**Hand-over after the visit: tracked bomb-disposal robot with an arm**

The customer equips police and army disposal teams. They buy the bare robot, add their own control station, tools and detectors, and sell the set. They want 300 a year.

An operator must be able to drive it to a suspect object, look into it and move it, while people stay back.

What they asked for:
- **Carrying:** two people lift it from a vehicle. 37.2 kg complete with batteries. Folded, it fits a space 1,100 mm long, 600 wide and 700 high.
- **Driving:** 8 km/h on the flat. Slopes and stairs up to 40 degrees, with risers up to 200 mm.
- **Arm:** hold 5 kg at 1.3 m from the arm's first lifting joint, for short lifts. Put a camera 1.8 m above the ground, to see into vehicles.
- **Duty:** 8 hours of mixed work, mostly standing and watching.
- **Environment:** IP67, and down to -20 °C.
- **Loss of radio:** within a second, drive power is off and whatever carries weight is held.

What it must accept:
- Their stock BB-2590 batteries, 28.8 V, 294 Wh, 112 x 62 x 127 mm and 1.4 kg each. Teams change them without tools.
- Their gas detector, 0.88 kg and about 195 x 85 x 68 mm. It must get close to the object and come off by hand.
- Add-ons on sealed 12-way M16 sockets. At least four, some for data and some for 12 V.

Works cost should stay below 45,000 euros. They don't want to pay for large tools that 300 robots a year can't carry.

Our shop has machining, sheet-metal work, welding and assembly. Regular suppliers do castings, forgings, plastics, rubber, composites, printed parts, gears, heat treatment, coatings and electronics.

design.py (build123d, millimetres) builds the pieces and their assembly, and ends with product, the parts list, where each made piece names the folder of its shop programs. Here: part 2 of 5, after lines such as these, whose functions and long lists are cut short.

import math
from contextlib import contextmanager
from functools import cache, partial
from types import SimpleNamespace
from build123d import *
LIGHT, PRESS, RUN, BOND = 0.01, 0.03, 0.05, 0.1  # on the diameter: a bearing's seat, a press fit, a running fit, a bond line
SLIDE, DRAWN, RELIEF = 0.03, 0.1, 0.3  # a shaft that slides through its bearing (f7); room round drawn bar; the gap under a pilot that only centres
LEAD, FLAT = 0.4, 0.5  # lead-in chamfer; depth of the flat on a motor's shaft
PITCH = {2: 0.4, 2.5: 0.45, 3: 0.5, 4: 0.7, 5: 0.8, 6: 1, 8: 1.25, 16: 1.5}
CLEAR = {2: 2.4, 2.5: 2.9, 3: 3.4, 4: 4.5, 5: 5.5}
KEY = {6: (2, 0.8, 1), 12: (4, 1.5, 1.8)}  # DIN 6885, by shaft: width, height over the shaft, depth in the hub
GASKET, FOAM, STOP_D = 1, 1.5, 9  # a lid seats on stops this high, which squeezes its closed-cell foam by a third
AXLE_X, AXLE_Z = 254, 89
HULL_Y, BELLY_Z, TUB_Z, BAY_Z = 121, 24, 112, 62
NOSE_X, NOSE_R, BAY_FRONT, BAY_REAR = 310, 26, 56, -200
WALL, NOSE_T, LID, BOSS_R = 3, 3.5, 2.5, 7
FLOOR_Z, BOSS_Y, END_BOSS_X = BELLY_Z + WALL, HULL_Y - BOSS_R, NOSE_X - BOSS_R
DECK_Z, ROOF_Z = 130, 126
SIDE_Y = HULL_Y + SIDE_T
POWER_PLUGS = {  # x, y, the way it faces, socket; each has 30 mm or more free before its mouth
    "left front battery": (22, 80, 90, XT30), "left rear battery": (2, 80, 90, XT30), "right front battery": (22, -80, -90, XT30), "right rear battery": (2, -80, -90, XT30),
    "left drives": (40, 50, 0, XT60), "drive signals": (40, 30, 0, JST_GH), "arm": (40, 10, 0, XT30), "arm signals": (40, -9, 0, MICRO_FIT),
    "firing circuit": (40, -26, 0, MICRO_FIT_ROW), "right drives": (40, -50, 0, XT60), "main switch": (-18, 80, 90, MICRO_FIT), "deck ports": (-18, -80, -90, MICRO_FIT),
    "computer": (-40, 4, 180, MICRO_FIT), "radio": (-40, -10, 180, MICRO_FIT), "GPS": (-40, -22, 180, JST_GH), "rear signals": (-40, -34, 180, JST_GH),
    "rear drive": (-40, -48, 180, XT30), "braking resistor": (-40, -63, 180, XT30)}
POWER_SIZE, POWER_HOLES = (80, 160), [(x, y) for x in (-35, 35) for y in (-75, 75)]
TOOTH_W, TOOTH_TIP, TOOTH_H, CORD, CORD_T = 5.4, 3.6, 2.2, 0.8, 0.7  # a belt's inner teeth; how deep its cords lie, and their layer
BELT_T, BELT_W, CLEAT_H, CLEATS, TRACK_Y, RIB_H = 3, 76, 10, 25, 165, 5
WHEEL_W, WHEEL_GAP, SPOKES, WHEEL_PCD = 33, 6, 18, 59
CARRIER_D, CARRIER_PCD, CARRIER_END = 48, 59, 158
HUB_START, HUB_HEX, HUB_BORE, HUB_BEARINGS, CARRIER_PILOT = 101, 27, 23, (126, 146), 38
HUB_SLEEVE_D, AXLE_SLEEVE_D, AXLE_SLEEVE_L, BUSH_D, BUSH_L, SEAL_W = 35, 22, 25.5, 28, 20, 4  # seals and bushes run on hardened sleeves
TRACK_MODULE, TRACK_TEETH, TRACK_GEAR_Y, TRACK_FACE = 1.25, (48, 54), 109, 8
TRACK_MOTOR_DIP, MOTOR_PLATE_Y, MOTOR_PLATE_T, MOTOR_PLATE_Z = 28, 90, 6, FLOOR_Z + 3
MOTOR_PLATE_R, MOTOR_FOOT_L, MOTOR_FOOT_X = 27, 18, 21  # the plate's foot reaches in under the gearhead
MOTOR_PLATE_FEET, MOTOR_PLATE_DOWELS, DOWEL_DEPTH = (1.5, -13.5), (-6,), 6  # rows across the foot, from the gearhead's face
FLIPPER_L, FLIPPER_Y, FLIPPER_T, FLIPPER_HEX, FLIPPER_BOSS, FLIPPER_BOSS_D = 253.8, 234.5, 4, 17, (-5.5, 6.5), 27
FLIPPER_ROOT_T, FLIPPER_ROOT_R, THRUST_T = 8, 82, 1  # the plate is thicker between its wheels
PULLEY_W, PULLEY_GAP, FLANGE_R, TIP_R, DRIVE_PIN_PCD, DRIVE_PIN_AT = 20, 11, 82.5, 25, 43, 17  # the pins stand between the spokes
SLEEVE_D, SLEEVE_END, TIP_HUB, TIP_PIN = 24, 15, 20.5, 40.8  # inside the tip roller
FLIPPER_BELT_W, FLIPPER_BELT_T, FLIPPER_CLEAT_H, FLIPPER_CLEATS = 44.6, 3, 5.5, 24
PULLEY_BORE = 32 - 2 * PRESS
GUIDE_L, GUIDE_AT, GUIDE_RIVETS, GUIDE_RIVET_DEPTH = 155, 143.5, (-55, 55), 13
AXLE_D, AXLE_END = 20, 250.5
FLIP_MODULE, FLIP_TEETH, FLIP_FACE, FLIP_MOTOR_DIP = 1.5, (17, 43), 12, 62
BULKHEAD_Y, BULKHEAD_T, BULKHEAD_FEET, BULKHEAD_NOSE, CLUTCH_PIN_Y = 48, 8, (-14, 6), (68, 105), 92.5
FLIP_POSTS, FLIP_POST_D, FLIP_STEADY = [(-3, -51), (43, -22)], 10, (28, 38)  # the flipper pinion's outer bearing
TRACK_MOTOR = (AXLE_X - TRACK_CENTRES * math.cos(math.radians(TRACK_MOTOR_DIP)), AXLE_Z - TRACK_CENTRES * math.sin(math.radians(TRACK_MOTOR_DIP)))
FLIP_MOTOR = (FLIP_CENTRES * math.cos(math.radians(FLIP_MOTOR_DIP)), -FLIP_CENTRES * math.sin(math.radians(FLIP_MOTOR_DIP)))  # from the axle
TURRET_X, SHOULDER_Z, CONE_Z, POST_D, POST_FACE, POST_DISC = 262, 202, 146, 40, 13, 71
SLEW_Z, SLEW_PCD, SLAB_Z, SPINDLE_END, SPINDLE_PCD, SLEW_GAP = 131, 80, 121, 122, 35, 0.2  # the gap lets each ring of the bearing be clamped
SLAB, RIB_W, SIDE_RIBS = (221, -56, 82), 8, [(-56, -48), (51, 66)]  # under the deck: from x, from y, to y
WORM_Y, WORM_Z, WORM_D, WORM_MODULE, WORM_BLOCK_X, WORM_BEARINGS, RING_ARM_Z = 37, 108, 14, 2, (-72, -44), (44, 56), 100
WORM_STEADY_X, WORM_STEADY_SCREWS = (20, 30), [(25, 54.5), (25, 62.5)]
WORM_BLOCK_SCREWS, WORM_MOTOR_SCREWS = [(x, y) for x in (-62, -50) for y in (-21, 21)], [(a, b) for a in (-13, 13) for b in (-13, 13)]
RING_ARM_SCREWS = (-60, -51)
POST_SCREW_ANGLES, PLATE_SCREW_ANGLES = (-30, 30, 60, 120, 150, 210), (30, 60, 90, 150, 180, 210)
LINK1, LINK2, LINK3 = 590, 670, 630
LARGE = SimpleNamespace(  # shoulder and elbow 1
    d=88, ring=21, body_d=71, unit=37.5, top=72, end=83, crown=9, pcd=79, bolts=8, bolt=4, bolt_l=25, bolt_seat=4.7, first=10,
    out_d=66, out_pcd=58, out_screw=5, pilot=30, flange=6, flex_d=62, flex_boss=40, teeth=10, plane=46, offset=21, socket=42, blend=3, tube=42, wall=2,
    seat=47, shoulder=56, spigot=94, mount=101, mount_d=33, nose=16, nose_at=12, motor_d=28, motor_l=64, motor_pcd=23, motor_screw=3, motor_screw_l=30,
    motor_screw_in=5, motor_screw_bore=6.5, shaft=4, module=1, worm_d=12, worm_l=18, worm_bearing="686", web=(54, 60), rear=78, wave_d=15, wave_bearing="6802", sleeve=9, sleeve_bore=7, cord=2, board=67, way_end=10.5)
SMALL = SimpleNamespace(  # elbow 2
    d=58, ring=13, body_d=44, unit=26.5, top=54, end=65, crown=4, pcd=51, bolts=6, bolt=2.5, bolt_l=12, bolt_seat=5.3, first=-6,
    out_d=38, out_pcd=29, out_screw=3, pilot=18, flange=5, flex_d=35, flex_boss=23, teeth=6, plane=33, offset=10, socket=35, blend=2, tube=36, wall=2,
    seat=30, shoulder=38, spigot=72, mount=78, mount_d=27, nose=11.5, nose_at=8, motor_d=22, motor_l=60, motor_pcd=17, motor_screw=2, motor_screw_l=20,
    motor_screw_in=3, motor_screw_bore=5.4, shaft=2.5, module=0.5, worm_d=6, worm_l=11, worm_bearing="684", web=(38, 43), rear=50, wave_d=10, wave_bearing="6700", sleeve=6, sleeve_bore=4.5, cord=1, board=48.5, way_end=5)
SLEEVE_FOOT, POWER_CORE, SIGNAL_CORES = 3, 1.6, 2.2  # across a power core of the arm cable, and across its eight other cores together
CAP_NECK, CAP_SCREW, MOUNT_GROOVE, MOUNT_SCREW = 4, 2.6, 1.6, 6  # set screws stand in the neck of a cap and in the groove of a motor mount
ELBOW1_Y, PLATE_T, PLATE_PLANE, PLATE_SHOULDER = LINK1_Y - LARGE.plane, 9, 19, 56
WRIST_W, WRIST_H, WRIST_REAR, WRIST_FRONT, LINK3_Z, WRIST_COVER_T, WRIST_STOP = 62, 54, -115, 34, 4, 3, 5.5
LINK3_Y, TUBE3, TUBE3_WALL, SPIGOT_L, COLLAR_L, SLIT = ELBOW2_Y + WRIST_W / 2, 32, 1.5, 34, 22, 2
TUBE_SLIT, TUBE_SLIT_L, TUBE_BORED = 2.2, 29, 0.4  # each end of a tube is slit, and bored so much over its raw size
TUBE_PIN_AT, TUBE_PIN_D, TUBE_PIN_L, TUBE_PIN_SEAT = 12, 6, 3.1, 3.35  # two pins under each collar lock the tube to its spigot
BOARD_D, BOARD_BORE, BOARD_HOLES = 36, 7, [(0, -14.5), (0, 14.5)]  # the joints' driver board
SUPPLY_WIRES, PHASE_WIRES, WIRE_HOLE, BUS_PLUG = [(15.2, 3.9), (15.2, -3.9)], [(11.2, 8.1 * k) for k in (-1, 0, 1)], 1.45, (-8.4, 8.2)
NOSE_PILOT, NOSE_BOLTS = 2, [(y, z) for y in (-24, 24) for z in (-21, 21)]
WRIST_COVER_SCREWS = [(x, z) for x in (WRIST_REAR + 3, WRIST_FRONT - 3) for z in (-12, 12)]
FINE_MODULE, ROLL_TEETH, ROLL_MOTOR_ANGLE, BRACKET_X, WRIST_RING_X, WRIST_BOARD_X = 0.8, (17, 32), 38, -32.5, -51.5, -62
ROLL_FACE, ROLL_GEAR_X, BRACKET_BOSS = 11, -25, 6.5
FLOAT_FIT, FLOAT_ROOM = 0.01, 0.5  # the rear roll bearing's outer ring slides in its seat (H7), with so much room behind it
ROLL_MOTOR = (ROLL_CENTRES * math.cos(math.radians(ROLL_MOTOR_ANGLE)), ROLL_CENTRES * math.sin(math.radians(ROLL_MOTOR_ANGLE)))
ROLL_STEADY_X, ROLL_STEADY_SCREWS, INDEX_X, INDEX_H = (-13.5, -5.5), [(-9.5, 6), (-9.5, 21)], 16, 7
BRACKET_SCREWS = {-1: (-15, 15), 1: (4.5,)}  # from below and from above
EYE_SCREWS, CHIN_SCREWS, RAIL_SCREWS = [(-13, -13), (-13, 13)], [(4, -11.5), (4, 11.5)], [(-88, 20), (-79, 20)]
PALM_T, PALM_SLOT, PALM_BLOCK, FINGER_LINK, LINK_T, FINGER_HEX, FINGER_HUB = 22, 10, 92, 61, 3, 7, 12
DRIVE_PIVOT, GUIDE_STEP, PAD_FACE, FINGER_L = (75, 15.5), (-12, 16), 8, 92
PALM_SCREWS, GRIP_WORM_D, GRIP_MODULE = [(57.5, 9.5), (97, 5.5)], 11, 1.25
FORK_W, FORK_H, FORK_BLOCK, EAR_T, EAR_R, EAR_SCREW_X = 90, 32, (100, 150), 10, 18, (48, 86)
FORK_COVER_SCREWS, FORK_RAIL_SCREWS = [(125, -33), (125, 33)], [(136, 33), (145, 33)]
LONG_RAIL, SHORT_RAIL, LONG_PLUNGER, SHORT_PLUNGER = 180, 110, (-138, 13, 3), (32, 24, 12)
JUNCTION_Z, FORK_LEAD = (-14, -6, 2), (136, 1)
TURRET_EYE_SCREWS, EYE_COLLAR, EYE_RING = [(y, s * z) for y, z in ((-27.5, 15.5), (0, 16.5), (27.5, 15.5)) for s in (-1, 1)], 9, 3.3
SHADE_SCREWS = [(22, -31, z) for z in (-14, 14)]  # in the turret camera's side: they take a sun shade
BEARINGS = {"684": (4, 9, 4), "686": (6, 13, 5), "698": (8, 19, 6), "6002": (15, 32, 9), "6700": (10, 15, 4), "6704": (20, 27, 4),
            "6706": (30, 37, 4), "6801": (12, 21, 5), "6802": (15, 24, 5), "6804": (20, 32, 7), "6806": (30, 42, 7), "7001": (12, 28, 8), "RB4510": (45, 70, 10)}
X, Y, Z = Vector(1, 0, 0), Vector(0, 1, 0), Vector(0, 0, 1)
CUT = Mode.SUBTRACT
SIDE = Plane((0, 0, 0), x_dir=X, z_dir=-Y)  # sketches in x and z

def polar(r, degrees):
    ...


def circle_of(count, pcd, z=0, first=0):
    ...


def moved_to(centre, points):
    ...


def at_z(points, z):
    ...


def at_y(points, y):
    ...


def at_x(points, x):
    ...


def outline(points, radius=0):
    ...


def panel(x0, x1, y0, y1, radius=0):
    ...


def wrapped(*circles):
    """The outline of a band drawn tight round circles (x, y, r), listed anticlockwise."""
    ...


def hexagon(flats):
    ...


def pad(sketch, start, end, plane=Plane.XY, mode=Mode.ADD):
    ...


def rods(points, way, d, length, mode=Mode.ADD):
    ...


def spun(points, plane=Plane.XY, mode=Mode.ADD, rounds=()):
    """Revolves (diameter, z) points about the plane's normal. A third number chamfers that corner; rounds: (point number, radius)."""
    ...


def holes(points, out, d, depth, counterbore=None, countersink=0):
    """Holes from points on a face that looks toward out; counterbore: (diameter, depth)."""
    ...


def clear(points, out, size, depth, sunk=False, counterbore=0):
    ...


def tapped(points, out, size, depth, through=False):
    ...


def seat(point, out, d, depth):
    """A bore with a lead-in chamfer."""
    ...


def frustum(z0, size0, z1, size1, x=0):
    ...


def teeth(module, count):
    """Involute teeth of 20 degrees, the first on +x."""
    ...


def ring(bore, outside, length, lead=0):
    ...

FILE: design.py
def guide_body():
    """A ribbed shoe that straddles the flipper plate's edge; z = 0 lies on the belt's teeth."""
    with BuildPart() as part:
        add(frustum(0.3, (GUIDE_L, 38), 2.8, (GUIDE_L - 0.1, 37.9)))
        add(frustum(2.8, (GUIDE_L - 0.1, 8.8), 20, (GUIDE_L - 0.5, 8.4)))
        add([frustum(2.8, (2, 37), 19, (1.5, 7), x) for x in range(-66, 67, 22)])
        add(frustum(4, (GUIDE_L + 2, FLIPPER_T), 20, (GUIDE_L + 2, FLIPPER_T + 0.35)), mode=CUT)
    return part.part


def make_belt_guide():
    with BuildPart() as part:
        add(guide_body())
        holes([(x, 6, GUIDE_RIVET_DEPTH) for x in GUIDE_RIVETS], Y, 3.1, 12)
    return part.part


def make_tip_roller():
    """Half a tip roller, z from the flipper's middle. It runs on the belt's teeth, its flange keeps the belt on, and its hub bears on a bearing's inner ring."""
    d, flange, web = 2 * (TIP_R - TOOTH_H), FLIPPER_BELT_W / 2 + 0.3, SLEEVE_END + 1
    with BuildPart() as part:
        spun([(8.1, SLEEVE_END), (11, SLEEVE_END), (11, web), (d - 9, web), (d - 9, 3.5), (d, 3.5, 0.6), (d, flange), (2 * TIP_R + 3, flange), (2 * TIP_R + 3, flange + 2, 0.6),
              (d - 6, flange + 2), (d - 6, TIP_HUB), (8.1, TIP_HUB)])
        holes(circle_of(4, 26, TIP_HUB, 45), Z, 9, TIP_HUB - web)
    return part.part


def make_tip_sleeve():
    """Pressed into the flipper plate up to its collar; it holds the tip roller's two bearings far apart, each against a shoulder."""
    (_, outside, width), collar = BEARINGS["698"], FLIPPER_BOSS[1]
    bore, d = outside - LIGHT, SLEEVE_D + 2 * PRESS
    with BuildPart() as part:
        spun([(bore, -SLEEVE_END, 0.3), (d - 0.4, -SLEEVE_END, LEAD), (d - 0.4, FLIPPER_BOSS[0] - 1), (d, FLIPPER_BOSS[0]), (d, collar), (d + 3, collar), (d + 3, collar + 2), (d, collar + 2),
              (d, SLEEVE_END, LEAD), (bore, SLEEVE_END, 0.3), (bore, SLEEVE_END - width), (16.5, SLEEVE_END - width), (16.5, width - SLEEVE_END), (bore, width - SLEEVE_END)])
    return part.part


def make_roller_pin():
    """A screw in each end draws a roller's halves against the bearings, and these against its shoulders."""
    shoulder = SLEEVE_END - BEARINGS["698"][2]
    with BuildPart() as part:
        spun([(0, -TIP_PIN / 2), (8, -TIP_PIN / 2, 0.3), (8, -shoulder), (10, -shoulder), (10, shoulder), (8, shoulder), (8, TIP_PIN / 2, 0.3), (0, TIP_PIN / 2)])
        for s in (1, -1):
            tapped([(0, 0, s * TIP_PIN / 2)], Z * s, 5, 8.5)
    return part.part


def make_thrust_ring():
    """Between a flipper's plate and its driven wheel: it carries the side loads of flippers and hubs."""
    return ring(FLIPPER_BOSS_D + 0.2, 37, THRUST_T)


CARRIER_GLAND, HUB_SPACING = 1.15, HUB_BEARINGS[1] - HUB_BEARINGS[0] - BEARINGS["6806"][2]


def make_bearing_carrier():
    """Stands out from the side plate into the wheel. Its pilot locates it in the tub's bore, inside an O-ring; z counts from the middle of the robot."""
    bore, pilot, inner = BEARINGS["6806"][1] - LIGHT, CARRIER_PILOT - RUN, HULL_Y - WALL + 0.2
    with BuildPart() as part:
        spun([(34.4, inner), (pilot, inner, LEAD), (pilot, HULL_Y + CARRIER_GLAND), (CARRIER_D - RUN, HULL_Y + CARRIER_GLAND, 0.3), (CARRIER_D - RUN, SIDE_Y), (68, SIDE_Y),
              (68, SIDE_Y + 7, LEAD), (CARRIER_D, SIDE_Y + 7), (CARRIER_D, CARRIER_END, LEAD), (bore, CARRIER_END, LEAD), (bore, HUB_BEARINGS[0]), (38, HUB_BEARINGS[0]),
              (38, HUB_BEARINGS[0] - 1), (34.4, HUB_BEARINGS[0] - 1)])
        tapped(circle_of(6, CARRIER_PCD, SIDE_Y), -Z, 4, 7, through=True)
    return part.part


def make_bearing_spacer():
    return ring(38.5, 41.8, HUB_SPACING, 0.3)


def make_inner_spacer():
    """Between a hub's two inner rings, and faced to length with the outer spacer: the force that presses the hub in goes from ring to ring, and not through the balls."""
    return ring(30.2, 33.6, HUB_SPACING, 0.3)


def make_hub_spacer():
    return ring(30.2, 33.6, HUB_BEARINGS[0] - TRACK_GEAR_Y - TRACK_FACE, 0.3)


HUB_FLANGE = (TRACK_Y - WHEEL_GAP / 2, TRACK_Y + WHEEL_GAP / 2)
HUB_COLLAR = FLIPPER_Y - PULLEY_GAP / 2 - PULLEY_W
HUB_END = HUB_COLLAR + PULLEY_W - 2
BUSH_START, HUB_SLEEVE = HUB_END - SEAL_W - BUSH_L, (HUB_BEARINGS[1] + 7, HUB_FLANGE[0] - 3)


def make_wheel_hub():
    """The hollow shaft of a main wheel and the inner flipper wheel; the flipper axle runs through it. The flipper wheel slides on its end, so that a track can be changed."""
    (a, b), end_d = HUB_FLANGE, PULLEY_BORE - RUN
    with BuildPart() as part:
        spun([(HUB_BORE, HUB_START), (30, HUB_START, LEAD), (30, HUB_SLEEVE[1]), (CARRIER_D, HUB_SLEEVE[1], LEAD), (CARRIER_D, a),
              (68, a, LEAD), (68, b, LEAD), (CARRIER_D, b), (CARRIER_D, b + 3, LEAD), (32, b + 3), (32, HUB_COLLAR - 6), (CARRIER_D, HUB_COLLAR - 6, LEAD),
              (CARRIER_D, HUB_COLLAR, LEAD), (end_d, HUB_COLLAR), (end_d, HUB_END, LEAD), (BUSH_D, HUB_END, LEAD), (BUSH_D, BUSH_START), (HUB_BORE, BUSH_START)])
        with BuildSketch() as flats:
            Circle(16)
            add(hexagon(HUB_HEX), mode=CUT)
        pad(flats.sketch, HUB_START, TRACK_GEAR_Y + TRACK_FACE, mode=CUT)
        tapped(circle_of(6, WHEEL_PCD, b), Z, 4, WHEEL_GAP, through=True)
        holes(circle_of(6, DRIVE_PIN_PCD, HUB_COLLAR, -DRIVE_PIN_AT), Z, 3, 6)
    return part.part


def make_hub_sleeve():
    """Hardened and ground: the hull's lip seal runs on it. It is bonded on the hub, which seals its bore."""
    return ring(30 + RUN, HUB_SLEEVE_D, HUB_SLEEVE[1] - HUB_SLEEVE[0], LEAD)


def make_axle_sleeve():
    """Hardened and ground: a hub's bush and lip seal run on it. It is bonded on the flipper axle."""
    return ring(AXLE_D, AXLE_SLEEVE_D, AXLE_SLEEVE_L, LEAD)


def make_hub_collar():
    with BuildPart() as part:
        spun([(0, 0), (40, 0, LEAD), (40, 8, LEAD), (0, 8)])
        pad(hexagon(HUB_HEX + RUN), 0, 8, mode=CUT)
        tapped([(0, 20, 4)], Y, 4, 8, through=True)
    return part.part


def make_track_gear():
    with BuildPart() as part:
        pad(teeth(TRACK_MODULE, TRACK_TEETH[1]), 0, TRACK_FACE)
        pad(hexagon(HUB_HEX + RUN), 0, TRACK_FACE, mode=CUT)
        holes(circle_of(6, 45, TRACK_FACE, 30), Z, 12, TRACK_FACE)
    return part.part


def pinion(module, count, face, bore, hub, screw, keyed=False):
    """Teeth from z = 0, then a hub (diameter, length) with a set screw: on +x, or opposite the keyway that lies there."""
    side = -1 if keyed else 1
    with BuildPart() as part:
        pad(teeth(module, count), 0, face)
        spun([(0, face), (hub[0], face), (hub[0], face + hub[1], 0.3), (0, face + hub[1])])
        holes([(0, 0, 0)], -Z, bore, face + hub[1])
        if keyed:
            width, _, depth = KEY[bore]
            pad(panel(0, bore / 2 + depth, -width / 2, width / 2), 0, face + hub[1], mode=CUT)
        tapped([(side * hub[0] / 2, 0, face + hub[1] / 2)], X * side, screw, hub[0] / 2, through=True)
    return part.part


def make_track_pinion():
    with BuildPart() as part:
        add(pinion(TRACK_MODULE, TRACK_TEETH[0], TRACK_FACE, 12, (22, 8), 4, keyed=True))
        holes(circle_of(6, 37, TRACK_FACE, 30), Z, 12, TRACK_FACE)
    return part.part


def make_flipper_pinion():
    return pinion(FLIP_MODULE, FLIP_TEETH[0], FLIP_FACE, 12, (21, 7), 4, keyed=True)


def make_flipper_gear():
    with BuildPart() as part:
        pad(teeth(FLIP_MODULE, FLIP_TEETH[1]), 0, FLIP_FACE)
        holes([(0, 0, 0)], -Z, 30, FLIP_FACE)
    return part.part


CLUTCH_START, CLUTCH_THREAD, CLUTCH_END = BULKHEAD_Y + BULKHEAD_T, (24, 33), 42
CLUTCH_D, CLUTCH_FLATS, CLUTCH_GEAR, FRICTION_T, PRESSURE_T = 60, 26, 7.5, 1, 2.5
CLUTCH_PLATE, CLUTCH_PIN_HOLE = CLUTCH_GEAR + FLIP_FACE + FRICTION_T, 5 - PRESS


def make_clutch_hub():
    """The slip clutch: a disc spring squeezes the gear between two dry friction rings, this flange and the pressure plate. With 8 kN, 23.4 mm of mean radius
    and a friction of 0.3 it holds 112 N m; its nut is set on the bench to slip at 90. The gear's teeth get a dry-film lubricant, no grease."""
    flange = CLUTCH_GEAR - FRICTION_T
    with BuildPart() as part:
        spun([(AXLE_D, 0), (23.6, 0), (23.6, 2), (34, 2), (CLUTCH_D, flange - 2.5), (CLUTCH_D, flange, LEAD), (30 - RUN, flange), (30 - RUN, CLUTCH_THREAD[0]), (30, CLUTCH_THREAD[0]),
              (30, CLUTCH_THREAD[1], 1), (27.5, CLUTCH_THREAD[1]), (27.5, CLUTCH_END, LEAD), (AXLE_D, CLUTCH_END, LEAD)])
        for s in (1, -1):
            pad(panel(-16, 16, s * CLUTCH_FLATS / 2, s * 16), CLUTCH_PLATE - 0.5, CLUTCH_END, mode=CUT)
        holes([(15, 0, CLUTCH_PIN_Y - CLUTCH_START)], X, 5, 30)
    return part.part


def make_friction_ring():
    """Resin-bonded clutch lining."""
    return ring(30.4, CLUTCH_D, FRICTION_T)


def make_pressure_plate():
    """It slides on the clutch hub's flats."""
    with BuildPart() as part:
        with BuildSketch():
            Circle(CLUTCH_D / 2)
            add(Circle(15.2, mode=Mode.PRIVATE) & panel(-16, 16, -CLUTCH_FLATS / 2 - 0.1, CLUTCH_FLATS / 2 + 0.1), mode=CUT)
        extrude(amount=PRESSURE_T)
    return part.part


def make_flipper_axle():
    """It slides by hand through its middle bearing, whose inner ring is then fixed with retaining compound."""
    inner, outer = (FLIPPER_Y + z for z in FLIPPER_BOSS)
    with BuildPart() as part:
        half = [(0, AXLE_END), (15, AXLE_END, LEAD), (15, outer), (19.5, outer, LEAD), (19.5, inner), (AXLE_D - SLIDE, inner)]
        spun([(p[0], -p[1], *p[2:]) for p in half] + half[::-1])
        with BuildSketch() as flats:
            Circle(11)
            add(hexagon(FLIPPER_HEX), mode=CUT)
        for s in (1, -1):
            pad(flats.sketch, s * inner, s * outer, mode=CUT)
            tapped([(0, 0, s * AXLE_END)], Z * s, 6, 14)
        holes([(AXLE_D / 2, 0, CLUTCH_PIN_Y)], X, CLUTCH_PIN_HOLE, AXLE_D)
    return part.part


def make_axle_spacer():
    return ring(15.2, 20, PULLEY_GAP / 2 + 2 - FLIPPER_BOSS[1])


def make_axle_cap():
    """Clamps the idler's bearing, the spacer and the flipper plate on the axle."""
    with BuildPart() as part:
        spun([(6.6, 0), (20, 0, 0.3), (20, 8, LEAD), (12, 8), (12, 4), (6.6, 4)])
    return part.part


def make_motor_plate():
    """An angle bracket, drawn about the track motor's axis, y up. Its foot cradles the gearhead, so that its cheeks are the plate's gussets; four screws and two dowels,
    one in a hole and one in a slot, hold it in the tub."""
    floor, r = MOTOR_PLATE_Z - TRACK_MOTOR[1], MOTOR_PLATE_R
    under_foot = lambda rows: [(x, floor, z) for x in (-MOTOR_FOOT_X, MOTOR_FOOT_X) for z in rows]
    with BuildPart() as part:
        pad(wrapped((-r, floor, 0), (r, floor, 0), (0, 0, r)), 0, MOTOR_PLATE_T)
        pad(panel(-r, r, floor, -8), -MOTOR_FOOT_L, 0)
        holes([(0, 0, 0)], Z, 51, MOTOR_FOOT_L)
        seat((0, 0, 0), -Z, 30, MOTOR_PLATE_T)
        clear(circle_of(4, 39, 0, 45), -Z, 4, MOTOR_PLATE_T)
        tapped(under_foot(MOTOR_PLATE_FEET), -Y, 4, 9.2)
        fixed, (x, _, z) = under_foot(MOTOR_PLATE_DOWELS)
        holes([fixed], -Y, 3, DOWEL_DEPTH)
        pad(wrapped(*[(x + dx, z, (3 + RUN) / 2) for dx in (-0.5, 0.5)]), -floor - DOWEL_DEPTH, -floor, SIDE, CUT)
    return part.part


def flip_motor_screws(z):
    return [(FLIP_MOTOR[0] + x, FLIP_MOTOR[1] + y, z) for x, y, _ in circle_of(4, 32, 0, 45 - FLIP_MOTOR_DIP)]


POST_PILOT = 1.5


def steady_posts(points, d, foot, top, size):
    """They carry a pinion's outer bearing; their ends enter the steady and locate it."""
    for x, y in points:
        spun([(0, foot), (d - RUN, foot), (d - RUN, top + POST_PILOT, 0.3), (0, top + POST_PILOT)], Plane((x, y, 0)))
    tapped(at_z(points, top + POST_PILOT), Z, size, 2.4 * size)


def steady(outline_, posts, d, size, span, centre, bore):
    low, high = span
    pad(outline_, low, high)
    holes(at_z(posts, low), -Z, d, POST_PILOT)
    clear(at_z(posts, high), Z, size, high - low)
    seat((*centre, high), Z, bore, high - low)


def make_flipper_steady():
    """Holds the end of the flipper motor's shaft, beyond the pinion, in a needle bearing."""
    a, b = FLIP_POSTS
    with BuildPart() as part:
        steady(wrapped((*a, 7), (*FLIP_MOTOR, 12), (*b, 7)), FLIP_POSTS, FLIP_POST_D, 5, FLIP_STEADY, FLIP_MOTOR, 16 - PRESS)
    return part.part


def make_bulkhead():
    """Carries the flipper motor and the axle's middle bearing, and leads their torque into the tub's floor and end wall, which locate it. Drawn about the axle, y up."""
    floor, wall = FLOOR_Z - AXLE_Z, NOSE_X - NOSE_T - AXLE_X
    with BuildPart() as part:
        pad(wrapped((-21, floor, 0), (FLIP_MOTOR[0], floor, 0), (*FLIP_MOTOR, 21.5), (wall, -31, 0), (wall, 21, 0), (0, 0, 21)), 0, BULKHEAD_T)
        seat((0, 0, BULKHEAD_T), Z, BEARINGS["6804"][1] - LIGHT, 7)
        holes([(0, 0, BULKHEAD_T)], Z, 28, BULKHEAD_T)
        seat((*FLIP_MOTOR, BULKHEAD_T), Z, 24, BULKHEAD_T)
        clear(flip_motor_screws(0), -Z, 4, BULKHEAD_T)
        holes([(-8, -33, 0), (34, -2, 0)], -Z, 18, BULKHEAD_T)
        steady_posts(FLIP_POSTS, FLIP_POST_D, BULKHEAD_T, FLIP_STEADY[0], 5)
        tapped([(wall, z - AXLE_Z, BULKHEAD_T / 2) for z in BULKHEAD_NOSE], X, 4, 8)
        tapped([(x, floor, BULKHEAD_T / 2) for x in BULKHEAD_FEET], -Y, 4, 8.5)
    return part.part


# ---------------------------------------------------------------- turret; drawn about its axis, at the robot's heights

def post_screws():
    return [(x, 8 - POST_FACE, SHOULDER_Z + z) for x, z in (polar(LARGE.out_pcd / 2, a) for a in POST_SCREW_ANGLES)]


def make_turret_post():
    neck, r, end = SHOULDER_Z - POST_DISC / 2 - 2, POST_D / 2, SPINDLE_END + SLEW_GAP
    with BuildPart() as part:
        spun([(0, end), (45, end, LEAD), (45, SLEW_Z + 10), (50, SLEW_Z + 10, LEAD), (50, CONE_Z + 1), (68, CONE_Z + 1), (68, CONE_Z + 4, 1),
              (POST_D, CONE_Z + 4), (POST_D, neck), (0, neck)], rounds=[(7, 5)])
        pad(wrapped((-r, neck, 0), (r, neck, 0), (0, SHOULDER_Z, r)), -r, POST_FACE, SIDE)
        chamfer([e for e in part.faces().filter_by(Axis.Y).sort_by(Axis.Y)[-1].edges() if e.center().Z > neck + 1], 4)
        pad(panel(-r, r, -r, -POST_FACE), SHOULDER_Z - LARGE.d / 2 - 2, neck, mode=CUT)  # the shoulder's drum lies close against this flat
        rods([(0, -POST_FACE, SHOULDER_Z)], Y, POST_DISC, 8)
        spun([(0, 0), (LARGE.pilot - RUN, 0), (LARGE.pilot - RUN, 2, LEAD), (0, 2)], Plane((0, -POST_FACE, SHOULDER_Z), z_dir=-Y))
        holes([(0, 0, end)], -Z, 14, SHOULDER_Z - end, counterbore=(25, 18))
        holes([(0, r, SHOULDER_Z)], Y, 14, r + POST_FACE + 2)
        seat((0, r, SHOULDER_Z), Y, 20, 16)
        tapped(circle_of(12, SPINDLE_PCD, end), -Z, 3, 9)
        clear(post_screws(), Y, 5, 8)
        tapped([(-r, r - 8, SHOULDER_Z)], -X, 4, 12, through=True)
    return part.part


CLAMP_Z = (SLAB_Z - SLEW_GAP - 3, SLAB_Z - SLEW_GAP)


def make_slew_clamp():
    """Squeezes the crossed-roller bearing's split outer ring in the deck; its flange stays clear of the slab."""
    low, high = CLAMP_Z
    with BuildPart() as part:
        spun([(62, low), (88, low, LEAD), (88, high), (69.8, high), (69.8, SLEW_Z, LEAD), (62, SLEW_Z)])
        clear(circle_of(8, SLEW_PCD, low, 22.5), -Z, 3, high - low, sunk=True)
    return part.part


def make_worm_steady():
    """Hangs under a rib of the deck, and holds the turret worm's far end in a needle bearing."""
    top, (rib, edge) = TUB_Z + GASKET, SIDE_RIBS[1]
    with BuildPart() as part:
        with BuildSketch() as section:
            with Locations((WORM_Y, WORM_Z)):
                Circle(9)
            add(panel(WORM_Y, edge, top - 10, top, 1))
            fillet([v for v in section.vertices() if WORM_Y + 1 < v.X < rib], 3.2)
        pad(section.sketch, *WORM_STEADY_X, Plane.YZ)
        seat((WORM_STEADY_X[1], WORM_Y, WORM_Z), X, 12 - PRESS, 10)
        clear(at_z(WORM_STEADY_SCREWS, top), Z, 3, 10)
    return part.part


def make_worm_block():
    """Two angular contact bearings, back to back on its web, take the turret worm's 2 kN of thrust."""
    (x0, x1), (_, outside, width), half, arm = WORM_BLOCK_X, BEARINGS["7001"], 19, RING_ARM_Z + 2
    with BuildPart() as part:
        with BuildSketch() as section:
            add(outline([(WORM_Y - half, WORM_Z - half), (WORM_Y + half, WORM_Z - half), (WORM_Y + 26, WORM_Z + 2), (WORM_Y + 26, ROOF_Z), (WORM_Y - 26, ROOF_Z),
                         (-7, arm + 9), (-7, arm), (WORM_Y - half, arm)]))
            fillet(section.vertices().sort_by_distance((WORM_Y - half, arm))[0], 5.5)
        pad(section.sketch, x0, x1, Plane.YZ)
        seat((x1, WORM_Y, WORM_Z), X, outside - LIGHT, width)
        seat((x0, WORM_Y, WORM_Z), -X, outside - LIGHT, -x0 - WORM_BEARINGS[1])
        holes([(x1, WORM_Y, WORM_Z)], X, 24, x1 - x0)
        tapped(at_x(moved_to((WORM_Y, WORM_Z), WORM_MOTOR_SCREWS), x0), -X, 3, 6)
        tapped(at_z(moved_to((0, WORM_Y), WORM_BLOCK_SCREWS), ROOF_Z), Z, 4, 9.5)
        tapped([(x, 0, arm) for x in RING_ARM_SCREWS], -Z, 3, 7)
    return part.part


def make_slip_ring_arm():
    with BuildPart() as part:
        pad(wrapped((RING_ARM_SCREWS[0], 0, 6), (0, 0, 15)), 0, 2)
        holes([(0, 0, 2)], Z, 22 + BOND, 2)
        clear([(x, 0, 2) for x in RING_ARM_SCREWS], Z, 3, 2)
    return part.part

def make_turret_eye():
    """The turret camera's finned case, looking along x; its stub is clamped in the post, where an O-ring seals it."""
    with BuildPart() as part:
        pad(panel(-31, 31, -19, 19, 3), -24, 38, Plane.YZ)
        for y in range(-24, 25, 8):
            pad(panel(-25, -16, y - 2.1, y + 2.1), -20, 20, mode=CUT)
            pad(wrapped((-20, y, 2.1), (22, y, 2.1)), -20, -17.5, mode=CUT)
        groove = [(d, EYE_COLLAR + EYE_RING + z) for d, z in ((20 - RUN, -1.05), (17.6, -1.05), (17.6, 1.05), (20 - RUN, 1.05))]
        spun([(0, 0), (30, 0), (30, EYE_COLLAR), (20 - RUN, EYE_COLLAR), *groove, (20 - RUN, EYE_COLLAR + 12, LEAD), (0, EYE_COLLAR + 12)], Plane((0, -31, 0), z_dir=-Y))
        pad(panel(-28, 28, -14.2, 14.2, 8.2), -12, 38, Plane.YZ, CUT)
        holes([(0, -43 - EYE_COLLAR, 0)], -Y, 10, EYE_COLLAR + 16)
        tapped(at_x(TURRET_EYE_SCREWS, 38), X, 2, 5.5)
        tapped(SHADE_SCREWS, -Y, 2, 5.2)
    return part.part


def make_turret_window():
    with BuildPart() as part:
        pad(panel(-31, 31, -19, 19, 3), 0, 2)
        clear(at_z(TURRET_EYE_SCREWS, 2), Z, 2, 2)
    return part.part


BEZEL_T, VISOR_FOOT, VISOR_L, VISOR_BEND = 1.5, -21, 17, 70


def make_turret_bezel():
    """The window's frame; its foot is bent out as a shield against the deck's glare."""
    t, foot = BEZEL_T, VISOR_FOOT
    centre = Vector(foot, 2 * t)
    on = lambda r, a: centre + Vector(*polar(r, -90 - a))
    tail = Vector(*polar(VISOR_L, 180 - VISOR_BEND))
    with BuildPart() as part:
        with BuildSketch() as section:
            with BuildLine():
                Polyline((foot, 0), (19, 0), (19, t), (foot, t))
                for r in (t, 2 * t):
                    ThreePointArc(on(r, 0), on(r, VISOR_BEND / 2), on(r, VISOR_BEND))
                Polyline(on(t, VISOR_BEND), on(t, VISOR_BEND) + tail, on(2 * t, VISOR_BEND) + tail, on(2 * t, VISOR_BEND))
            make_face()
        pad(section.sketch, -31, 31, Plane.YZ)
        pad(panel(-25, 25, -13, 14, 5), 0, t, mode=CUT)
        clear(at_z(TURRET_EYE_SCREWS, t), Z, 2, t)
    return part.part


# ---------------------------------------------------------------- shoulder and elbows

def tube_bore(tube, wall):
    return tube - 2 * wall + TUBE_BORED


def spigot(plane, tube, wall, across, length=SPIGOT_L):
    """A collar clamps the bored, slit end of a link's tube on this; the blind seats of the two pins lie along across."""
    d = tube_bore(tube, wall) - RUN
    spun([(0, 0), (d, 0), (d, length, LEAD), (0, length)], plane)
    for out in (across, -across):
        holes([plane.origin + plane.z_dir * TUBE_PIN_AT + out * tube / 2], out, TUBE_PIN_D, TUBE_PIN_SEAT)


def cable_ways(j):
    """From the driver's chamber past the motor mount into the tube."""
    return [(j.offset + y, j.plane + j.mount_d / 2 - 3) for y in (-2.8, 2.8)]


def drum(j):
    """The tube leaves it off centre, by the worm's centre distance."""
    axis = lambda x: Plane((x, j.offset, j.plane), z_dir=X)
    wave, way = BEARINGS[j.wave_bearing], cable_ways(j)
    with BuildPart() as part:
        spun([(0, j.ring), (j.d, j.ring), (j.d, j.top), (0, j.top)])
        spun([(0, 0), (j.socket, 0), (j.socket, j.shoulder), (0, j.shoulder)], Plane((0, j.offset, j.plane), x_dir=Y, z_dir=X))
        fillet([e for e in part.edges() if e.geom_type not in (GeomType.LINE, GeomType.CIRCLE)], j.blend)
        spigot(axis(j.shoulder), j.tube, j.wall, Z, j.spigot - j.shoulder)
        if j is LARGE:
            pad(panel(-20, 20, -50, 1 - j.d / 2), 0, j.top, mode=CUT)  # seat of the bumper
        seat((0, 0, j.ring), -Z, j.body_d + RUN, j.web[0] - j.ring)
        seat((0, 0, j.web[0]), -Z, wave[1] - LIGHT, wave[2])
        holes([(0, 0, j.web[0])], -Z, (wave[0] + wave[1]) / 2 + 1, 10)
        seat((0, 0, j.top), Z, j.rear, j.top - j.web[1])
        if j is LARGE:
            spun([(BOARD_D + 2, j.web[1] - 3), (j.rear, j.web[1] - 3), (j.rear, j.web[1]), (BOARD_D + 2, j.web[1])], mode=CUT)
        rods(at_z(BOARD_HOLES, j.web[1]), Z, 5.5, j.board - j.web[1])
        tapped(at_z(BOARD_HOLES, j.board), Z, 2.5, 5.5)
        tapped(circle_of(j.bolts, j.pcd, j.ring, j.first), -Z, j.bolt, j.bolt_seat + j.bolt_l - j.ring + 1.6 * PITCH[j.bolt])
        for s in (1, -1):
            tapped([(0, s * j.d / 2, j.top - CAP_SCREW)], Y * s, 2.5, (j.d - j.rear) / 2 + 0.5, through=True)
        holes([(j.spigot, j.offset, j.plane)], X, j.nose + 0.5, j.spigot - j.nose_at + 2)
        seat((j.spigot, j.offset, j.plane), X, j.mount_d + RUN, j.spigot - j.seat)
        for y, z in way:
            spun([(0, j.seat), (4.6, j.seat), (4.6, j.way_end), (0, j.way_end - 1.38)], Plane((0, y, z), z_dir=X), CUT)
        tapped([(j.spigot - MOUNT_SCREW, j.offset, j.plane - j.tube / 2)], -Z, 2.5, 6, through=True)
    return part.part


def cap_groove(j):
    return j.top - CAP_NECK - 1, j.top - CAP_NECK - 1 - 1.4 * j.cord


def drum_cap(j):
    """Two set screws hold it, outside its O-ring; the driver board lies right under it."""
    d, groove, neck, floor, (a, b) = j.rear - RUN, j.rear - 1.6 * j.cord, j.top - CAP_NECK, j.end - 2.5, cap_groove(j)
    with BuildPart() as part:
        spun([(0, j.end), (j.d, j.end), (j.d, j.top), (j.rear - 1.6, j.top), (j.rear - 1.6, neck), (d, neck), (d, a), (groove, a), (groove, b), (d, b), (d, b - 1.2, 0.3),
              (groove - 3.5, b - 1.2), (groove - 3.5, floor), (0, floor)], rounds=[(1, j.crown)])
    return part.part


def wheel_span(j):
    return j.plane - j.worm_d / 3, j.plane + j.worm_d / 3


def wave_shaft(j):
    """Hollow: it joins the worm wheel to the wave generator, round the cable sleeve."""
    start, end, seat_d = j.unit - 8, j.web[0] + BEARINGS[j.wave_bearing][2], j.wave_d
    with BuildPart() as part:
        spun([(j.sleeve + 1, start), (seat_d, start, 0.3), (seat_d, j.unit - 1), (seat_d + 2, j.unit - 1), (seat_d + 2, wheel_span(j)[0]), (seat_d, wheel_span(j)[0]),
              (seat_d, end, 0.3), (j.sleeve + 1, end)])
    return part.part


def cable_sleeve(j):
    """Turns with the output and carries its encoder's magnet. The arm cable twists in its bore, clear of the fast wave shaft."""
    top = j.web[1] + 4 - SLEEVE_FOOT
    with BuildPart() as part:
        spun([(j.sleeve_bore, 0, 0.25), (j.sleeve, 0, 0.2), (j.sleeve, top, 0.2), (j.sleeve_bore, top, 0.25)])
    return part.part


def motor_screws(j, z):
    return circle_of(3, j.motor_pcd, z, 60)


def motor_mount(j):
    """Holds the motor in the tube, and the worm's bearing in its nose; z counts from the joint's axis."""
    (_, outside, width), face = BEARINGS[j.worm_bearing], j.mount + j.motor_screw_in - j.motor_screw_l
    middle, root = j.spigot - MOUNT_SCREW, j.mount_d - 2 * MOUNT_GROOVE
    groove = [(j.mount_d, middle - 1.3), (root, middle - 1.3), (root, middle + 1.3), (j.mount_d, middle + 1.3)]
    with BuildPart() as part:
        spun([(outside - LIGHT, j.nose_at, 0.3), (j.nose, j.nose_at, 0.3), (j.nose, j.seat), (j.mount_d, j.seat, LEAD), *groove, (j.mount_d, j.mount, LEAD), (outside - 1.5, j.mount),
              (outside - 1.5, j.nose_at + width), (outside - LIGHT, j.nose_at + width)])
        holes(motor_screws(j, j.seat), -Z, CLEAR[j.motor_screw], j.mount - j.seat, (j.motor_screw_bore, face - j.seat))
        pad(panel(j.mount_d / 2 - 5.4, j.mount_d, -5.4, 5.4), j.seat, j.mount, mode=CUT)  # cable way
    return part.part


def make_large_drum():
    return drum(LARGE)


def make_small_drum():
    return drum(SMALL)


def make_large_drum_cap():
    return drum_cap(LARGE)


def make_small_drum_cap():
    return drum_cap(SMALL)


def make_large_wave_shaft():
    return wave_shaft(LARGE)


def make_small_wave_shaft():
    return wave_shaft(SMALL)


def make_large_cable_sleeve():
    return cable_sleeve(LARGE)


def make_small_cable_sleeve():
    return cable_sleeve(SMALL)


def make_large_motor_mount():
    return motor_mount(LARGE)


def make_small_motor_mount():
    return motor_mount(SMALL)


def make_drum_bumper():
    with BuildPart() as part:
        pad(panel(-7, 7, -16, 16, 4), 0, 3)
    return part.part


def make_driver_board():
    with BuildPart() as part:
        add(ring(BOARD_BORE, BOARD_D, 1.6))
        holes(at_z(BOARD_HOLES, 1.6), Z, 2.7, 1.6)
        holes(at_z(SUPPLY_WIRES + PHASE_WIRES, 1.6), Z, WIRE_HOLE, 1.6)
    return part.part


def behind_plug(name, across, back):
    x, y, facing, _ = POWER_PLUGS[name]
    (ax, ay), (bx, by) = polar(across, facing - 90), polar(-back, facing)
    return x + ax + bx, y + ay + by


def make_power_board():
    with BuildPart() as part:
        pad(panel(-POWER_SIZE[0] / 2, POWER_SIZE[0] / 2, -POWER_SIZE[1] / 2, POWER_SIZE[1] / 2), 0, 1.6)
        holes(at_z(POWER_HOLES, 1.6), Z, 3.2, 1.6)
        for name, (*_, socket) in POWER_PLUGS.items():
            for across, back, d in socket:
                holes([(*behind_plug(name, across, back), 1.6)], Z, d, 1.6)
    return part.part


def plate_screws():
    return [(*polar(LARGE.out_pcd / 2, a), PLATE_T) for a in PLATE_SCREW_ANGLES]


def make_elbow_plate():
    """Link 2's root: a disc on elbow 1's output, with the tube's socket lying across it."""
    r, y = SMALL.tube / 2, -SMALL.offset
    with BuildPart() as part:
        pad(wrapped((0, y, r), (PLATE_SHOULDER, y - r, 0), (PLATE_SHOULDER, y + r, 0)), PLATE_PLANE - r, PLATE_PLANE + r)
        fillet([e for e in part.edges().group_by(Axis.Z)[-1] if e.center().X < PLATE_SHOULDER - 1], r - 1)
        spun([(0, -2), (LARGE.pilot - RUN, -2, LEAD), (LARGE.pilot - RUN, 0), (80, 0), (80, PLATE_T), (0, PLATE_T)])
        start, end, tip = 21, 303, Vector(40.3, 0, PLATE_T - 1.8)  # the chamfer runs out before the socket
        revolve(Face(Wire.make_polygon([tip, tip + Vector(-2, 0, 2), tip + Z * 2])).rotate(Axis.Z, start), Axis.Z, end - start, mode=CUT)
        add([Solid.make_cone(0, 2, 2, Plane(tip + X * 0.01)).rotate(Axis.Z, a) for a in (start, end)], mode=CUT)
        end = Plane((PLATE_SHOULDER, y, PLATE_PLANE), z_dir=X)
        spigot(end, SMALL.tube, SMALL.wall, Z)
        holes([end.origin + X * SPIGOT_L], X, 25, PLATE_SHOULDER + SPIGOT_L + 4)
        holes([(0, 0, -2)], -Z, 12, PLATE_PLANE + 2)
        clear(plate_screws(), Z, 5, PLATE_T, counterbore=3)
    return part.part


def link_tube(d, wall, length, spigot_l=SPIGOT_L):
    raw, bore, depth = d - 2 * wall, tube_bore(d, wall), spigot_l + 2
    with BuildPart() as part:
        spun([(bore, 0, 0.3), (d, 0), (d, length), (bore, length, 0.3), (bore, length - depth), (raw, length - depth), (raw, depth), (bore, depth)])
        for end, way in ((0, 1), (length, -1)):
            pad(wrapped((0, end - way, TUBE_SLIT / 2), (0, end + way * TUBE_SLIT_L, TUBE_SLIT / 2)), 0, d, Plane.YZ, CUT)
            holes([(0, d / 2, end + way * TUBE_PIN_AT)], Y, TUBE_PIN_D, d)
    return part.part


def make_tube_pin():
    """Lies half in a tube and half in its spigot, shut in by the collar. A pair takes the turret's 60 N m at 200 MPa on the walls, even with the collar loose."""
    with BuildPart() as part:
        spun([(0, 0), (TUBE_PIN_D - RUN, 0, 0.15), (TUBE_PIN_D - RUN, TUBE_PIN_L, 0.15), (0, TUBE_PIN_L)])
    return part.part


def make_link_1_tube():
    return link_tube(LARGE.tube, LARGE.wall, LINK1 - 2 * LARGE.shoulder, LARGE.spigot - LARGE.shoulder)


def make_link_2_tube():
    return link_tube(SMALL.tube, SMALL.wall, LINK2 - PLATE_SHOULDER - SMALL.shoulder)


def make_link_3_tube():
    return link_tube(TUBE3, TUBE3_WALL, LINK3 - FORK_BLOCK[1] + WRIST_REAR)


def collar_screw(tube):
    return tube / 2 + 6, 8, COLLAR_L / 2


def collar(tube):
    """A slit collar; its lugs lie on +x."""
    pad(panel(0, tube / 2 + 10.5, -8, 8, 2), 0, COLLAR_L)
    rods([(0, 0, 0)], Z, tube + 6, COLLAR_L)
    seat((0, 0, COLLAR_L), Z, tube, COLLAR_L)
    pad(panel(0, tube, -SLIT / 2, SLIT / 2), 0, COLLAR_L, mode=CUT)
    clear([collar_screw(tube)], Y, 4, 8)
    tapped([collar_screw(tube)], Y, 4, 16, through=True)


def tube_collar(tube):
    with BuildPart() as part:
        collar(tube)
    return part.part


def make_link_1_collar():
    return tube_collar(LARGE.tube)


def make_link_2_collar():
    return tube_collar(SMALL.tube)


def make_link_3_collar():
    return tube_collar(TUBE3)


# ---------------------------------------------------------------- wrist and gripper; drawn about the roll axis, x from elbow 2

def elbow_2_screws(y):
    return [(x, y, z - LINK3_Z) for x, z, _ in circle_of(6, SMALL.out_pcd)]


def board_pads(centre, out, across, height, depth=5.5):
    spots = [Vector(centre) + Vector(across) * y for x, y in BOARD_HOLES]
    rods(spots, out, 6, height)
    tapped([p + Vector(out) * height for p in spots], out, 2.5, depth)


def bracket_screws(s):
    return [(BRACKET_X + 2.5, y, s * WRIST_H / 2) for y in BRACKET_SCREWS[s]]


def make_wrist_housing():
    w, h, wall = WRIST_W / 2, WRIST_H / 2, 3
    with BuildPart() as part:
        pad(panel(WRIST_REAR, WRIST_FRONT, -h, h), WRIST_COVER_T - w, w, SIDE)
        chamfer(part.edges().filter_by(Axis.X).group_by(Axis.Y)[0], 3)
        pad(panel(WRIST_REAR + WRIST_STOP, WRIST_FRONT - WRIST_STOP, -h, h), -w, WRIST_COVER_T + GASKET - w, SIDE, CUT)
        spigot(Plane((WRIST_REAR, 0, 0), z_dir=-X), TUBE3, TUBE3_WALL, Y)
        spun([(0, 0), (SMALL.pilot - RUN, 0), (SMALL.pilot - RUN, 2, LEAD), (0, 2)], Plane((0, -w, -LINK3_Z), z_dir=-Y))
        pad(panel(WRIST_REAR + 8, WRIST_FRONT - 8, wall - h, h - wall, 6.5), -w, w - wall, SIDE, CUT)
        board_pads((WRIST_BOARD_X, wall - w, 0), Y, X, 4.5)
        holes([(WRIST_REAR - SPIGOT_L, 0, 0)], -X, 23, SPIGOT_L + 8)
        seat((WRIST_FRONT, 0, 0), X, 42, NOSE_PILOT)
        holes([(WRIST_FRONT, 0, 0)], X, 35, 9)
        holes([(0, -w - 2, -LINK3_Z)], -Y, 8, wall + 2)
        clear(elbow_2_screws(-w), -Y, 3, wall)
        tapped(at_x(NOSE_BOLTS, WRIST_FRONT), X, 3, 6)
        tapped(at_y(WRIST_COVER_SCREWS, w - WRIST_COVER_T), Y, 2.5, 6)
        for s in (1, -1):
            clear(bracket_screws(s), Z * s, 2.5, wall, sunk=True)
        clear(at_z(ROLL_STEADY_SCREWS, h), Z, 3, wall, sunk=True)
        tapped(at_z(EYE_SCREWS + RAIL_SCREWS, h), Z, 3, wall + 2, through=True)
        tapped(at_z(CHIN_SCREWS, -h), -Z, 2.5, wall, through=True)
        holes([(4, 0, -h)], -Z, 5.5, wall)
    return part.part


def make_wrist_cover():
    with BuildPart() as part:
        pad(panel(WRIST_REAR, WRIST_FRONT, -WRIST_H / 2, WRIST_H / 2, 2), 0, WRIST_COVER_T)
        clear(at_z(WRIST_COVER_SCREWS, WRIST_COVER_T), Z, 2.5, WRIST_COVER_T)
    return part.part


def make_wrist_gasket():
    h = WRIST_H / 2
    with BuildPart() as part:
        pad(panel(WRIST_REAR + WRIST_STOP, WRIST_FRONT - WRIST_STOP, -h, h, 1), 0, FOAM)
        pad(panel(WRIST_REAR + 8, WRIST_FRONT - 8, 3 - h, h - 3, 6.5), 0, FOAM, mode=CUT)
    return part.part


def make_wrist_nose():
    """It shuts the front roll bearings in against the housing, and seats on its face alone. z runs along the roll axis from the housing's front."""
    end = RELIEF - NOSE_PILOT
    with BuildPart() as part:
        pad(panel(-WRIST_W / 2, WRIST_W / 2, -WRIST_H / 2, WRIST_H / 2, 5), 0, 17)
        spun([(0, 0), (80, 0), (80, 1.4), (42, 17), (0, 17)], mode=Mode.INTERSECT)
        spun([(0, end), (42 - RUN, end, LEAD), (42 - RUN, 0), (0, 0)])
        seat((0, 0, end), -Z, BEARINGS["6706"][1] - LIGHT, 8 - RELIEF)
        seat((0, 0, 17), Z, BEARINGS["6706"][1] - LIGHT, 4)
        holes([(0, 0, 17)], Z, 35, 19)
        clear(at_z(NOSE_BOLTS, 17), Z, 3, 17, counterbore=14)
    return part.part


def make_roll_spindle():
    """Holds the grip motor; the palm's halves are screwed on its tongue. z runs along the roll axis."""
    with BuildPart() as part:
        spun([(22.2, -14, 0.3), (26, -14, LEAD), (26, -4), (30, -4, LEAD), (30, 51.5), (36, 51.5), (36, 53, 0.3), (28, 53), (28, 62, LEAD), (7.5, 62), (7.5, 49), (22.2, 49)])
        for s in (1, -1):
            pad(panel(s * PALM_SLOT / 2, s * 20, -20, 20), 53, 62, mode=CUT)
        clear([(s * 8.5, 0, 53) for s in (1, -1)], Z, 2, 4, counterbore=2.2)
        holes([(15, 0, INDEX_X)], X, 3 + BOND, 2.2)
        clear([(PALM_SLOT / 2, s * PALM_SCREWS[0][1], PALM_SCREWS[0][0]) for s in (1, -1)], X, 3, PALM_SLOT)
    return part.part


def make_roll_collar():
    return ring(30 + RUN, 32.4, 6, 0.3)


def make_roll_gear():
    """It closes the spindle, and its journal runs in the rear roll bearing. Its teeth and the pinion's are case-hardened."""
    end = ROLL_FACE + 8
    with BuildPart() as part:
        pad(teeth(FINE_MODULE, ROLL_TEETH[1]), 0, ROLL_FACE)
        spun([(0, -6), (12, -6, 0.3), (12, -1), (14.5, -1), (14.5, 0), (0, 0)])
        spun([(0, ROLL_FACE), (22.2 + 2 * PRESS, ROLL_FACE), (22.2 + 2 * PRESS, end, LEAD), (0, end)])
        spun([(0, -6), (8 + BOND, -6), (8 + BOND, 3), (16, 7), (16, end), (0, end)], mode=CUT)
    return part.part


def make_roll_pinion():
    """Its whole length lies on the key of the motor's shaft; retaining compound keeps it from sliding."""
    width, _, depth = KEY[6]
    with BuildPart() as part:
        pad(teeth(FINE_MODULE, ROLL_TEETH[0]), 0, ROLL_FACE)
        holes([(0, 0, 0)], -Z, 6 + SLIDE, ROLL_FACE)
        pad(panel(0, 6 / 2 + depth, -width / 2, width / 2), 0, ROLL_FACE, mode=CUT)
    return part.part


def roll_motor_screws(z):
    return [(ROLL_MOTOR[0] + x, ROLL_MOTOR[1] + y, z) for x, y, _ in circle_of(2, 17, 0, ROLL_MOTOR_ANGLE + 90)]


def make_roll_bracket():
    """Carries the roll motor, the slip ring and the rear roll bearing, which floats: the front pair locates the spindle."""
    h, boss, back, (_, outside, width) = WRIST_H / 2 - 3, BRACKET_BOSS, 5, BEARINGS["6801"]
    with BuildPart() as part:
        pad(wrapped((2 - 20, 2 - h, 2), (25, 2 - h, 2), (25, h - 2 - RUN, 2), (1, h - 2 - RUN, 2), (0, 0, 14), (2 - 20, -12, 2)), 0, 5)
        rods([(0, 0, 0)], Z, 26, boss)
        rods([(0, 0, 0)], -Z, 16, back)
        seat((0, 0, boss), Z, outside + FLOAT_FIT, width + FLOAT_ROOM)
        holes([(0, 0, boss)], Z, 12.5 + BOND, boss + back)
        holes([(*ROLL_MOTOR, 5)], Z, 12, 5)
        holes([(19, -12, 5)], Z, 8, 5)
        holes(roll_motor_screws(5), Z, 2.2, 5, counterbore=(4.1, 2.2))
        for s in (1, -1):
            tapped([(y, s * h, 2.5) for y in BRACKET_SCREWS[s]], Y * s, 2.5, 6)
    return part.part


def make_roll_steady():
    """Screwed under the housing's top: it holds the end of the roll motor's shaft, beyond the pinion, in a bush."""
    top = WRIST_H / 2 - 3
    with BuildPart() as part:
        pad(wrapped((*ROLL_MOTOR, 7), (26, top - 6, 0), (26, top, 0), (2, top, 0), (2, top - 9, 0)), *ROLL_STEADY_X, Plane.YZ)
        holes([(ROLL_STEADY_X[1], 0, 0)], X, 27.8, 8)
        holes([(ROLL_STEADY_X[1], EYE_SCREWS[1][1], top)], X, 5, 8)
        seat((ROLL_STEADY_X[1], *ROLL_MOTOR), X, 8 - PRESS, 8)
        tapped(at_z(ROLL_STEADY_SCREWS, top), Z, 3, 6)
    return part.part


GUIDE_PIVOT = (DRIVE_PIVOT[0] + GUIDE_STEP[0], DRIVE_PIVOT[1] + GUIDE_STEP[1])


def make_palm_half():
    """Drawn in the fingers' plane, z = 0 in the middle; the other half is the same, turned over."""
    (gx, gy), (dx, dy), inner, outer = GUIDE_PIVOT, DRIVE_PIVOT, PALM_SLOT / 2, PALM_T / 2
    with BuildPart() as part:
        pad(wrapped((56, -16, 3), (gx, -gy, 7), (84, -14, 14), (99, -7, 5), (99, 7, 5), (84, 14, 14), (gx, gy, 7), (56, 16, 3)), inner, outer)
        pad(panel(PALM_BLOCK, 102, -10, 10, 3), 0, inner)
        pad(panel(PALM_BLOCK - 6, PALM_BLOCK, -6, 6, 1.6), inner, 6.1, mode=CUT)  # for the worm's thrust bearing
        pad(panel(61.5, PALM_BLOCK - 4, -5.5, 5.5, 1.6), inner, worm_tip(GRIP_WORM_D, GRIP_MODULE) / 2 + 0.55, mode=CUT)  # for its thread
        holes([(dx, s * dy, outer) for s in (1, -1)], Z, FINGER_HUB, outer)
        holes([(gx, s * gy, outer) for s in (1, -1)], Z, 7, outer)
        clear(at_z(PALM_SCREWS, outer), Z, 3, outer, counterbore=3.2)
        tapped([(x, -y, outer) for x, y in PALM_SCREWS], Z, 3, outer, through=True)
    return part.part


def make_drive_link():
    with BuildPart() as part:
        pad(wrapped((0, 0, 6.5), (FINGER_LINK, 0, 5)), 0, LINK_T)
        pad(hexagon(FINGER_HEX + DRAWN), 0, LINK_T, mode=CUT)
        clear([(FINGER_LINK, 0, LINK_T)], Z, 4, LINK_T)
    return part.part


def make_guide_link():
    with BuildPart() as part:
        pad(wrapped((0, 0, 4.8), (FINGER_LINK, 0, 4.8)), 0, LINK_T)
        clear([(x, 0, LINK_T) for x in (0, FINGER_LINK)], Z, 4, LINK_T)
    return part.part


LINK_Z = PALM_T / 2 + 0.2


def make_finger_pin():
    with BuildPart() as part:
        spun([(0, -LINK_Z), (7 - RUN, -LINK_Z, 0.3), (7 - RUN, LINK_Z, 0.3), (0, LINK_Z)])
        tapped([(0, 0, LINK_Z)], Z, 4, 2 * LINK_Z, through=True)
    return part.part


def make_finger_shaft():
    """A hexagon through a worm wheel and its two links; it is a little short, so that its screws clamp them, each through a large washer."""
    end = LINK_Z + LINK_T - 0.2
    with BuildPart() as part:
        pad(hexagon(FINGER_HEX), -end, end)
        for s in (1, -1):
            tapped([(0, 0, s * end)], Z * s, 4, 11)
    return part.part


def make_finger():
    """Drawn about the drive link's pin, y away from the other finger."""
    half, face = PALM_T / 2, 3
    with BuildPart() as part:
        pad(wrapped((0, 0, 6.5), (14, 3, 6), (*GUIDE_STEP, 6.5)), -half, half)
        pad(outline([(0, -face), (FINGER_L, -face), (FINGER_L, 5), (FINGER_L - 12, 5), (FINGER_L - 16, 3), (22, 12), (-8, 21), (-8, 8)], 1.5), -7, 7)
        pad(wrapped((27, 3.5, 3), (50, 2.4, 2.1)), -7, 7, mode=CUT)
        holes([(0, 0, half), (*GUIDE_STEP, half)], Z, 7, PALM_T)
        holes([(x, 3, half) for x in (9.5, 15.5)], Z, 3, PALM_T)
    return part.part


def make_finger_pad():
    """The notch behind its tip holds a pipe or a handle against a pull along the fingers."""
    with BuildPart() as part:
        with BuildSketch() as bumps:
            add(panel(22, FINGER_L, -5, -3))
            with Locations(*[(x, 4 - PAD_FACE) for x in range(27, 58, 10)]):
                SlotOverall(9, 8)
            add(panel(FINGER_L - 14, FINGER_L, -PAD_FACE, 0, 1.5))
            add(panel(0, 100, -3, 5), mode=CUT)
        pad(bumps.sketch, -6, 6)
    return part.part


EYE_Z = 55


def make_gripper_eye():
    """The case of the camera over the gripper."""
    h = WRIST_H / 2
    with BuildPart() as part:
        with BuildSketch() as side:
            add(outline([(-52, h), (-8, h), (-8, h + 4), (-19, h + 4), (-27, 41), (-20, 69), (-67, 75), (-74, 38), (-52, 38)]))
            fillet([v for v in side.vertices() if -28 < v.X < -18 and v.Y < 42], 5.2)
        pad(side.sketch, -21, 21, SIDE)
        pad(panel(-18, 18, 44, 66, 3.5), -29, -15, Plane.YZ, CUT)
        pad(panel(-17, 17, EYE_Z - 13, EYE_Z + 13, 5.5), -76, -33, Plane.YZ, CUT)
        pad(panel(-49, -30, -18, 18, 5.5), h, EYE_Z - 16, mode=CUT)  # the foot is hollow
        holes([(-29, 0, EYE_Z)], X, 14, 5)
        clear(at_z(EYE_SCREWS, h + 4), Z, 3, 4)
    return part.part


def make_chin_eye():
    """The case of the camera under the gripper."""
    top = -WRIST_H / 2
    with BuildPart() as part:
        pad(panel(-15, 15, top - 22, top + 5, 4), -3, 31, Plane.YZ)
        split(bisect_by=Plane.XY.offset(top), keep=Keep.BOTTOM)
        seat((31, 0, top - 11), X, 17 + BOND, 30)
        holes([(4, 0, top)], Z, 5.5, 11)
        clear(at_z(CHIN_SCREWS, top - 22), -Z, 2.5, 22, counterbore=5)
    return part.part


def tool_rail(length, screws, way, wall, floor):
    """A channel for a tool, beside link 3. z = 0 is the underside of its tab, x = 0 its first screw."""
    tab = [(x - screws[0][0], 0) for x, y in screws]
    pad(panel(-way * 14, way * length, 13, 35, 2), -20, 12)
    pad(panel(-way * (14 - wall), way * (length - wall), 17, 35 - wall, 5.5), -20, 12 - floor, mode=CUT)
    pad(panel(min(tab)[0] - 5, max(tab)[0] + 5, -5, 16, 2), 0, 4)
    clear(at_z(tab, 4), Z, 3, 4)


def make_long_tool_rail():
    with BuildPart() as part:
        tool_rail(LONG_RAIL, RAIL_SCREWS, -1, 2, 2)
        tapped([LONG_PLUNGER], -Y, 6, 5, through=True)
    return part.part


def make_short_tool_rail():
    """Its end holds the junction of the payload cables."""
    with BuildPart() as part:
        tool_rail(SHORT_RAIL, FORK_RAIL_SCREWS, 1, 4, 5)
        pad(panel(-12, SHORT_RAIL - 44, 15, 33, 5.5), -20, 7, mode=CUT)  # its walls are thinner before the junction
        for x0, x1 in ((-12, SHORT_PLUNGER[0] - 6), (SHORT_PLUNGER[0] + 6, SHORT_RAIL - 44)):
            pad(panel(x0, x1, 15, 33, 5.5), 7, 10, mode=CUT)
        tapped([SHORT_PLUNGER], Z, 6, 5, through=True)
        holes([(SHORT_RAIL, 24, z) for z in JUNCTION_Z], X, 6.2, 8)
        holes([(FORK_LEAD[0] - FORK_RAIL_SCREWS[0][0], 13, FORK_LEAD[1] - FORK_H / 2)], -Y, 4.5, 6)
    return part.part


# ---------------------------------------------------------------- head; drawn about the tilt axis

EAR_Y, FORK_BOARD_X, TILT_FLATS, EAR_SET_Z = FORK_W / 2 - EAR_T, sum(FORK_BLOCK) / 2, 4, 6.5
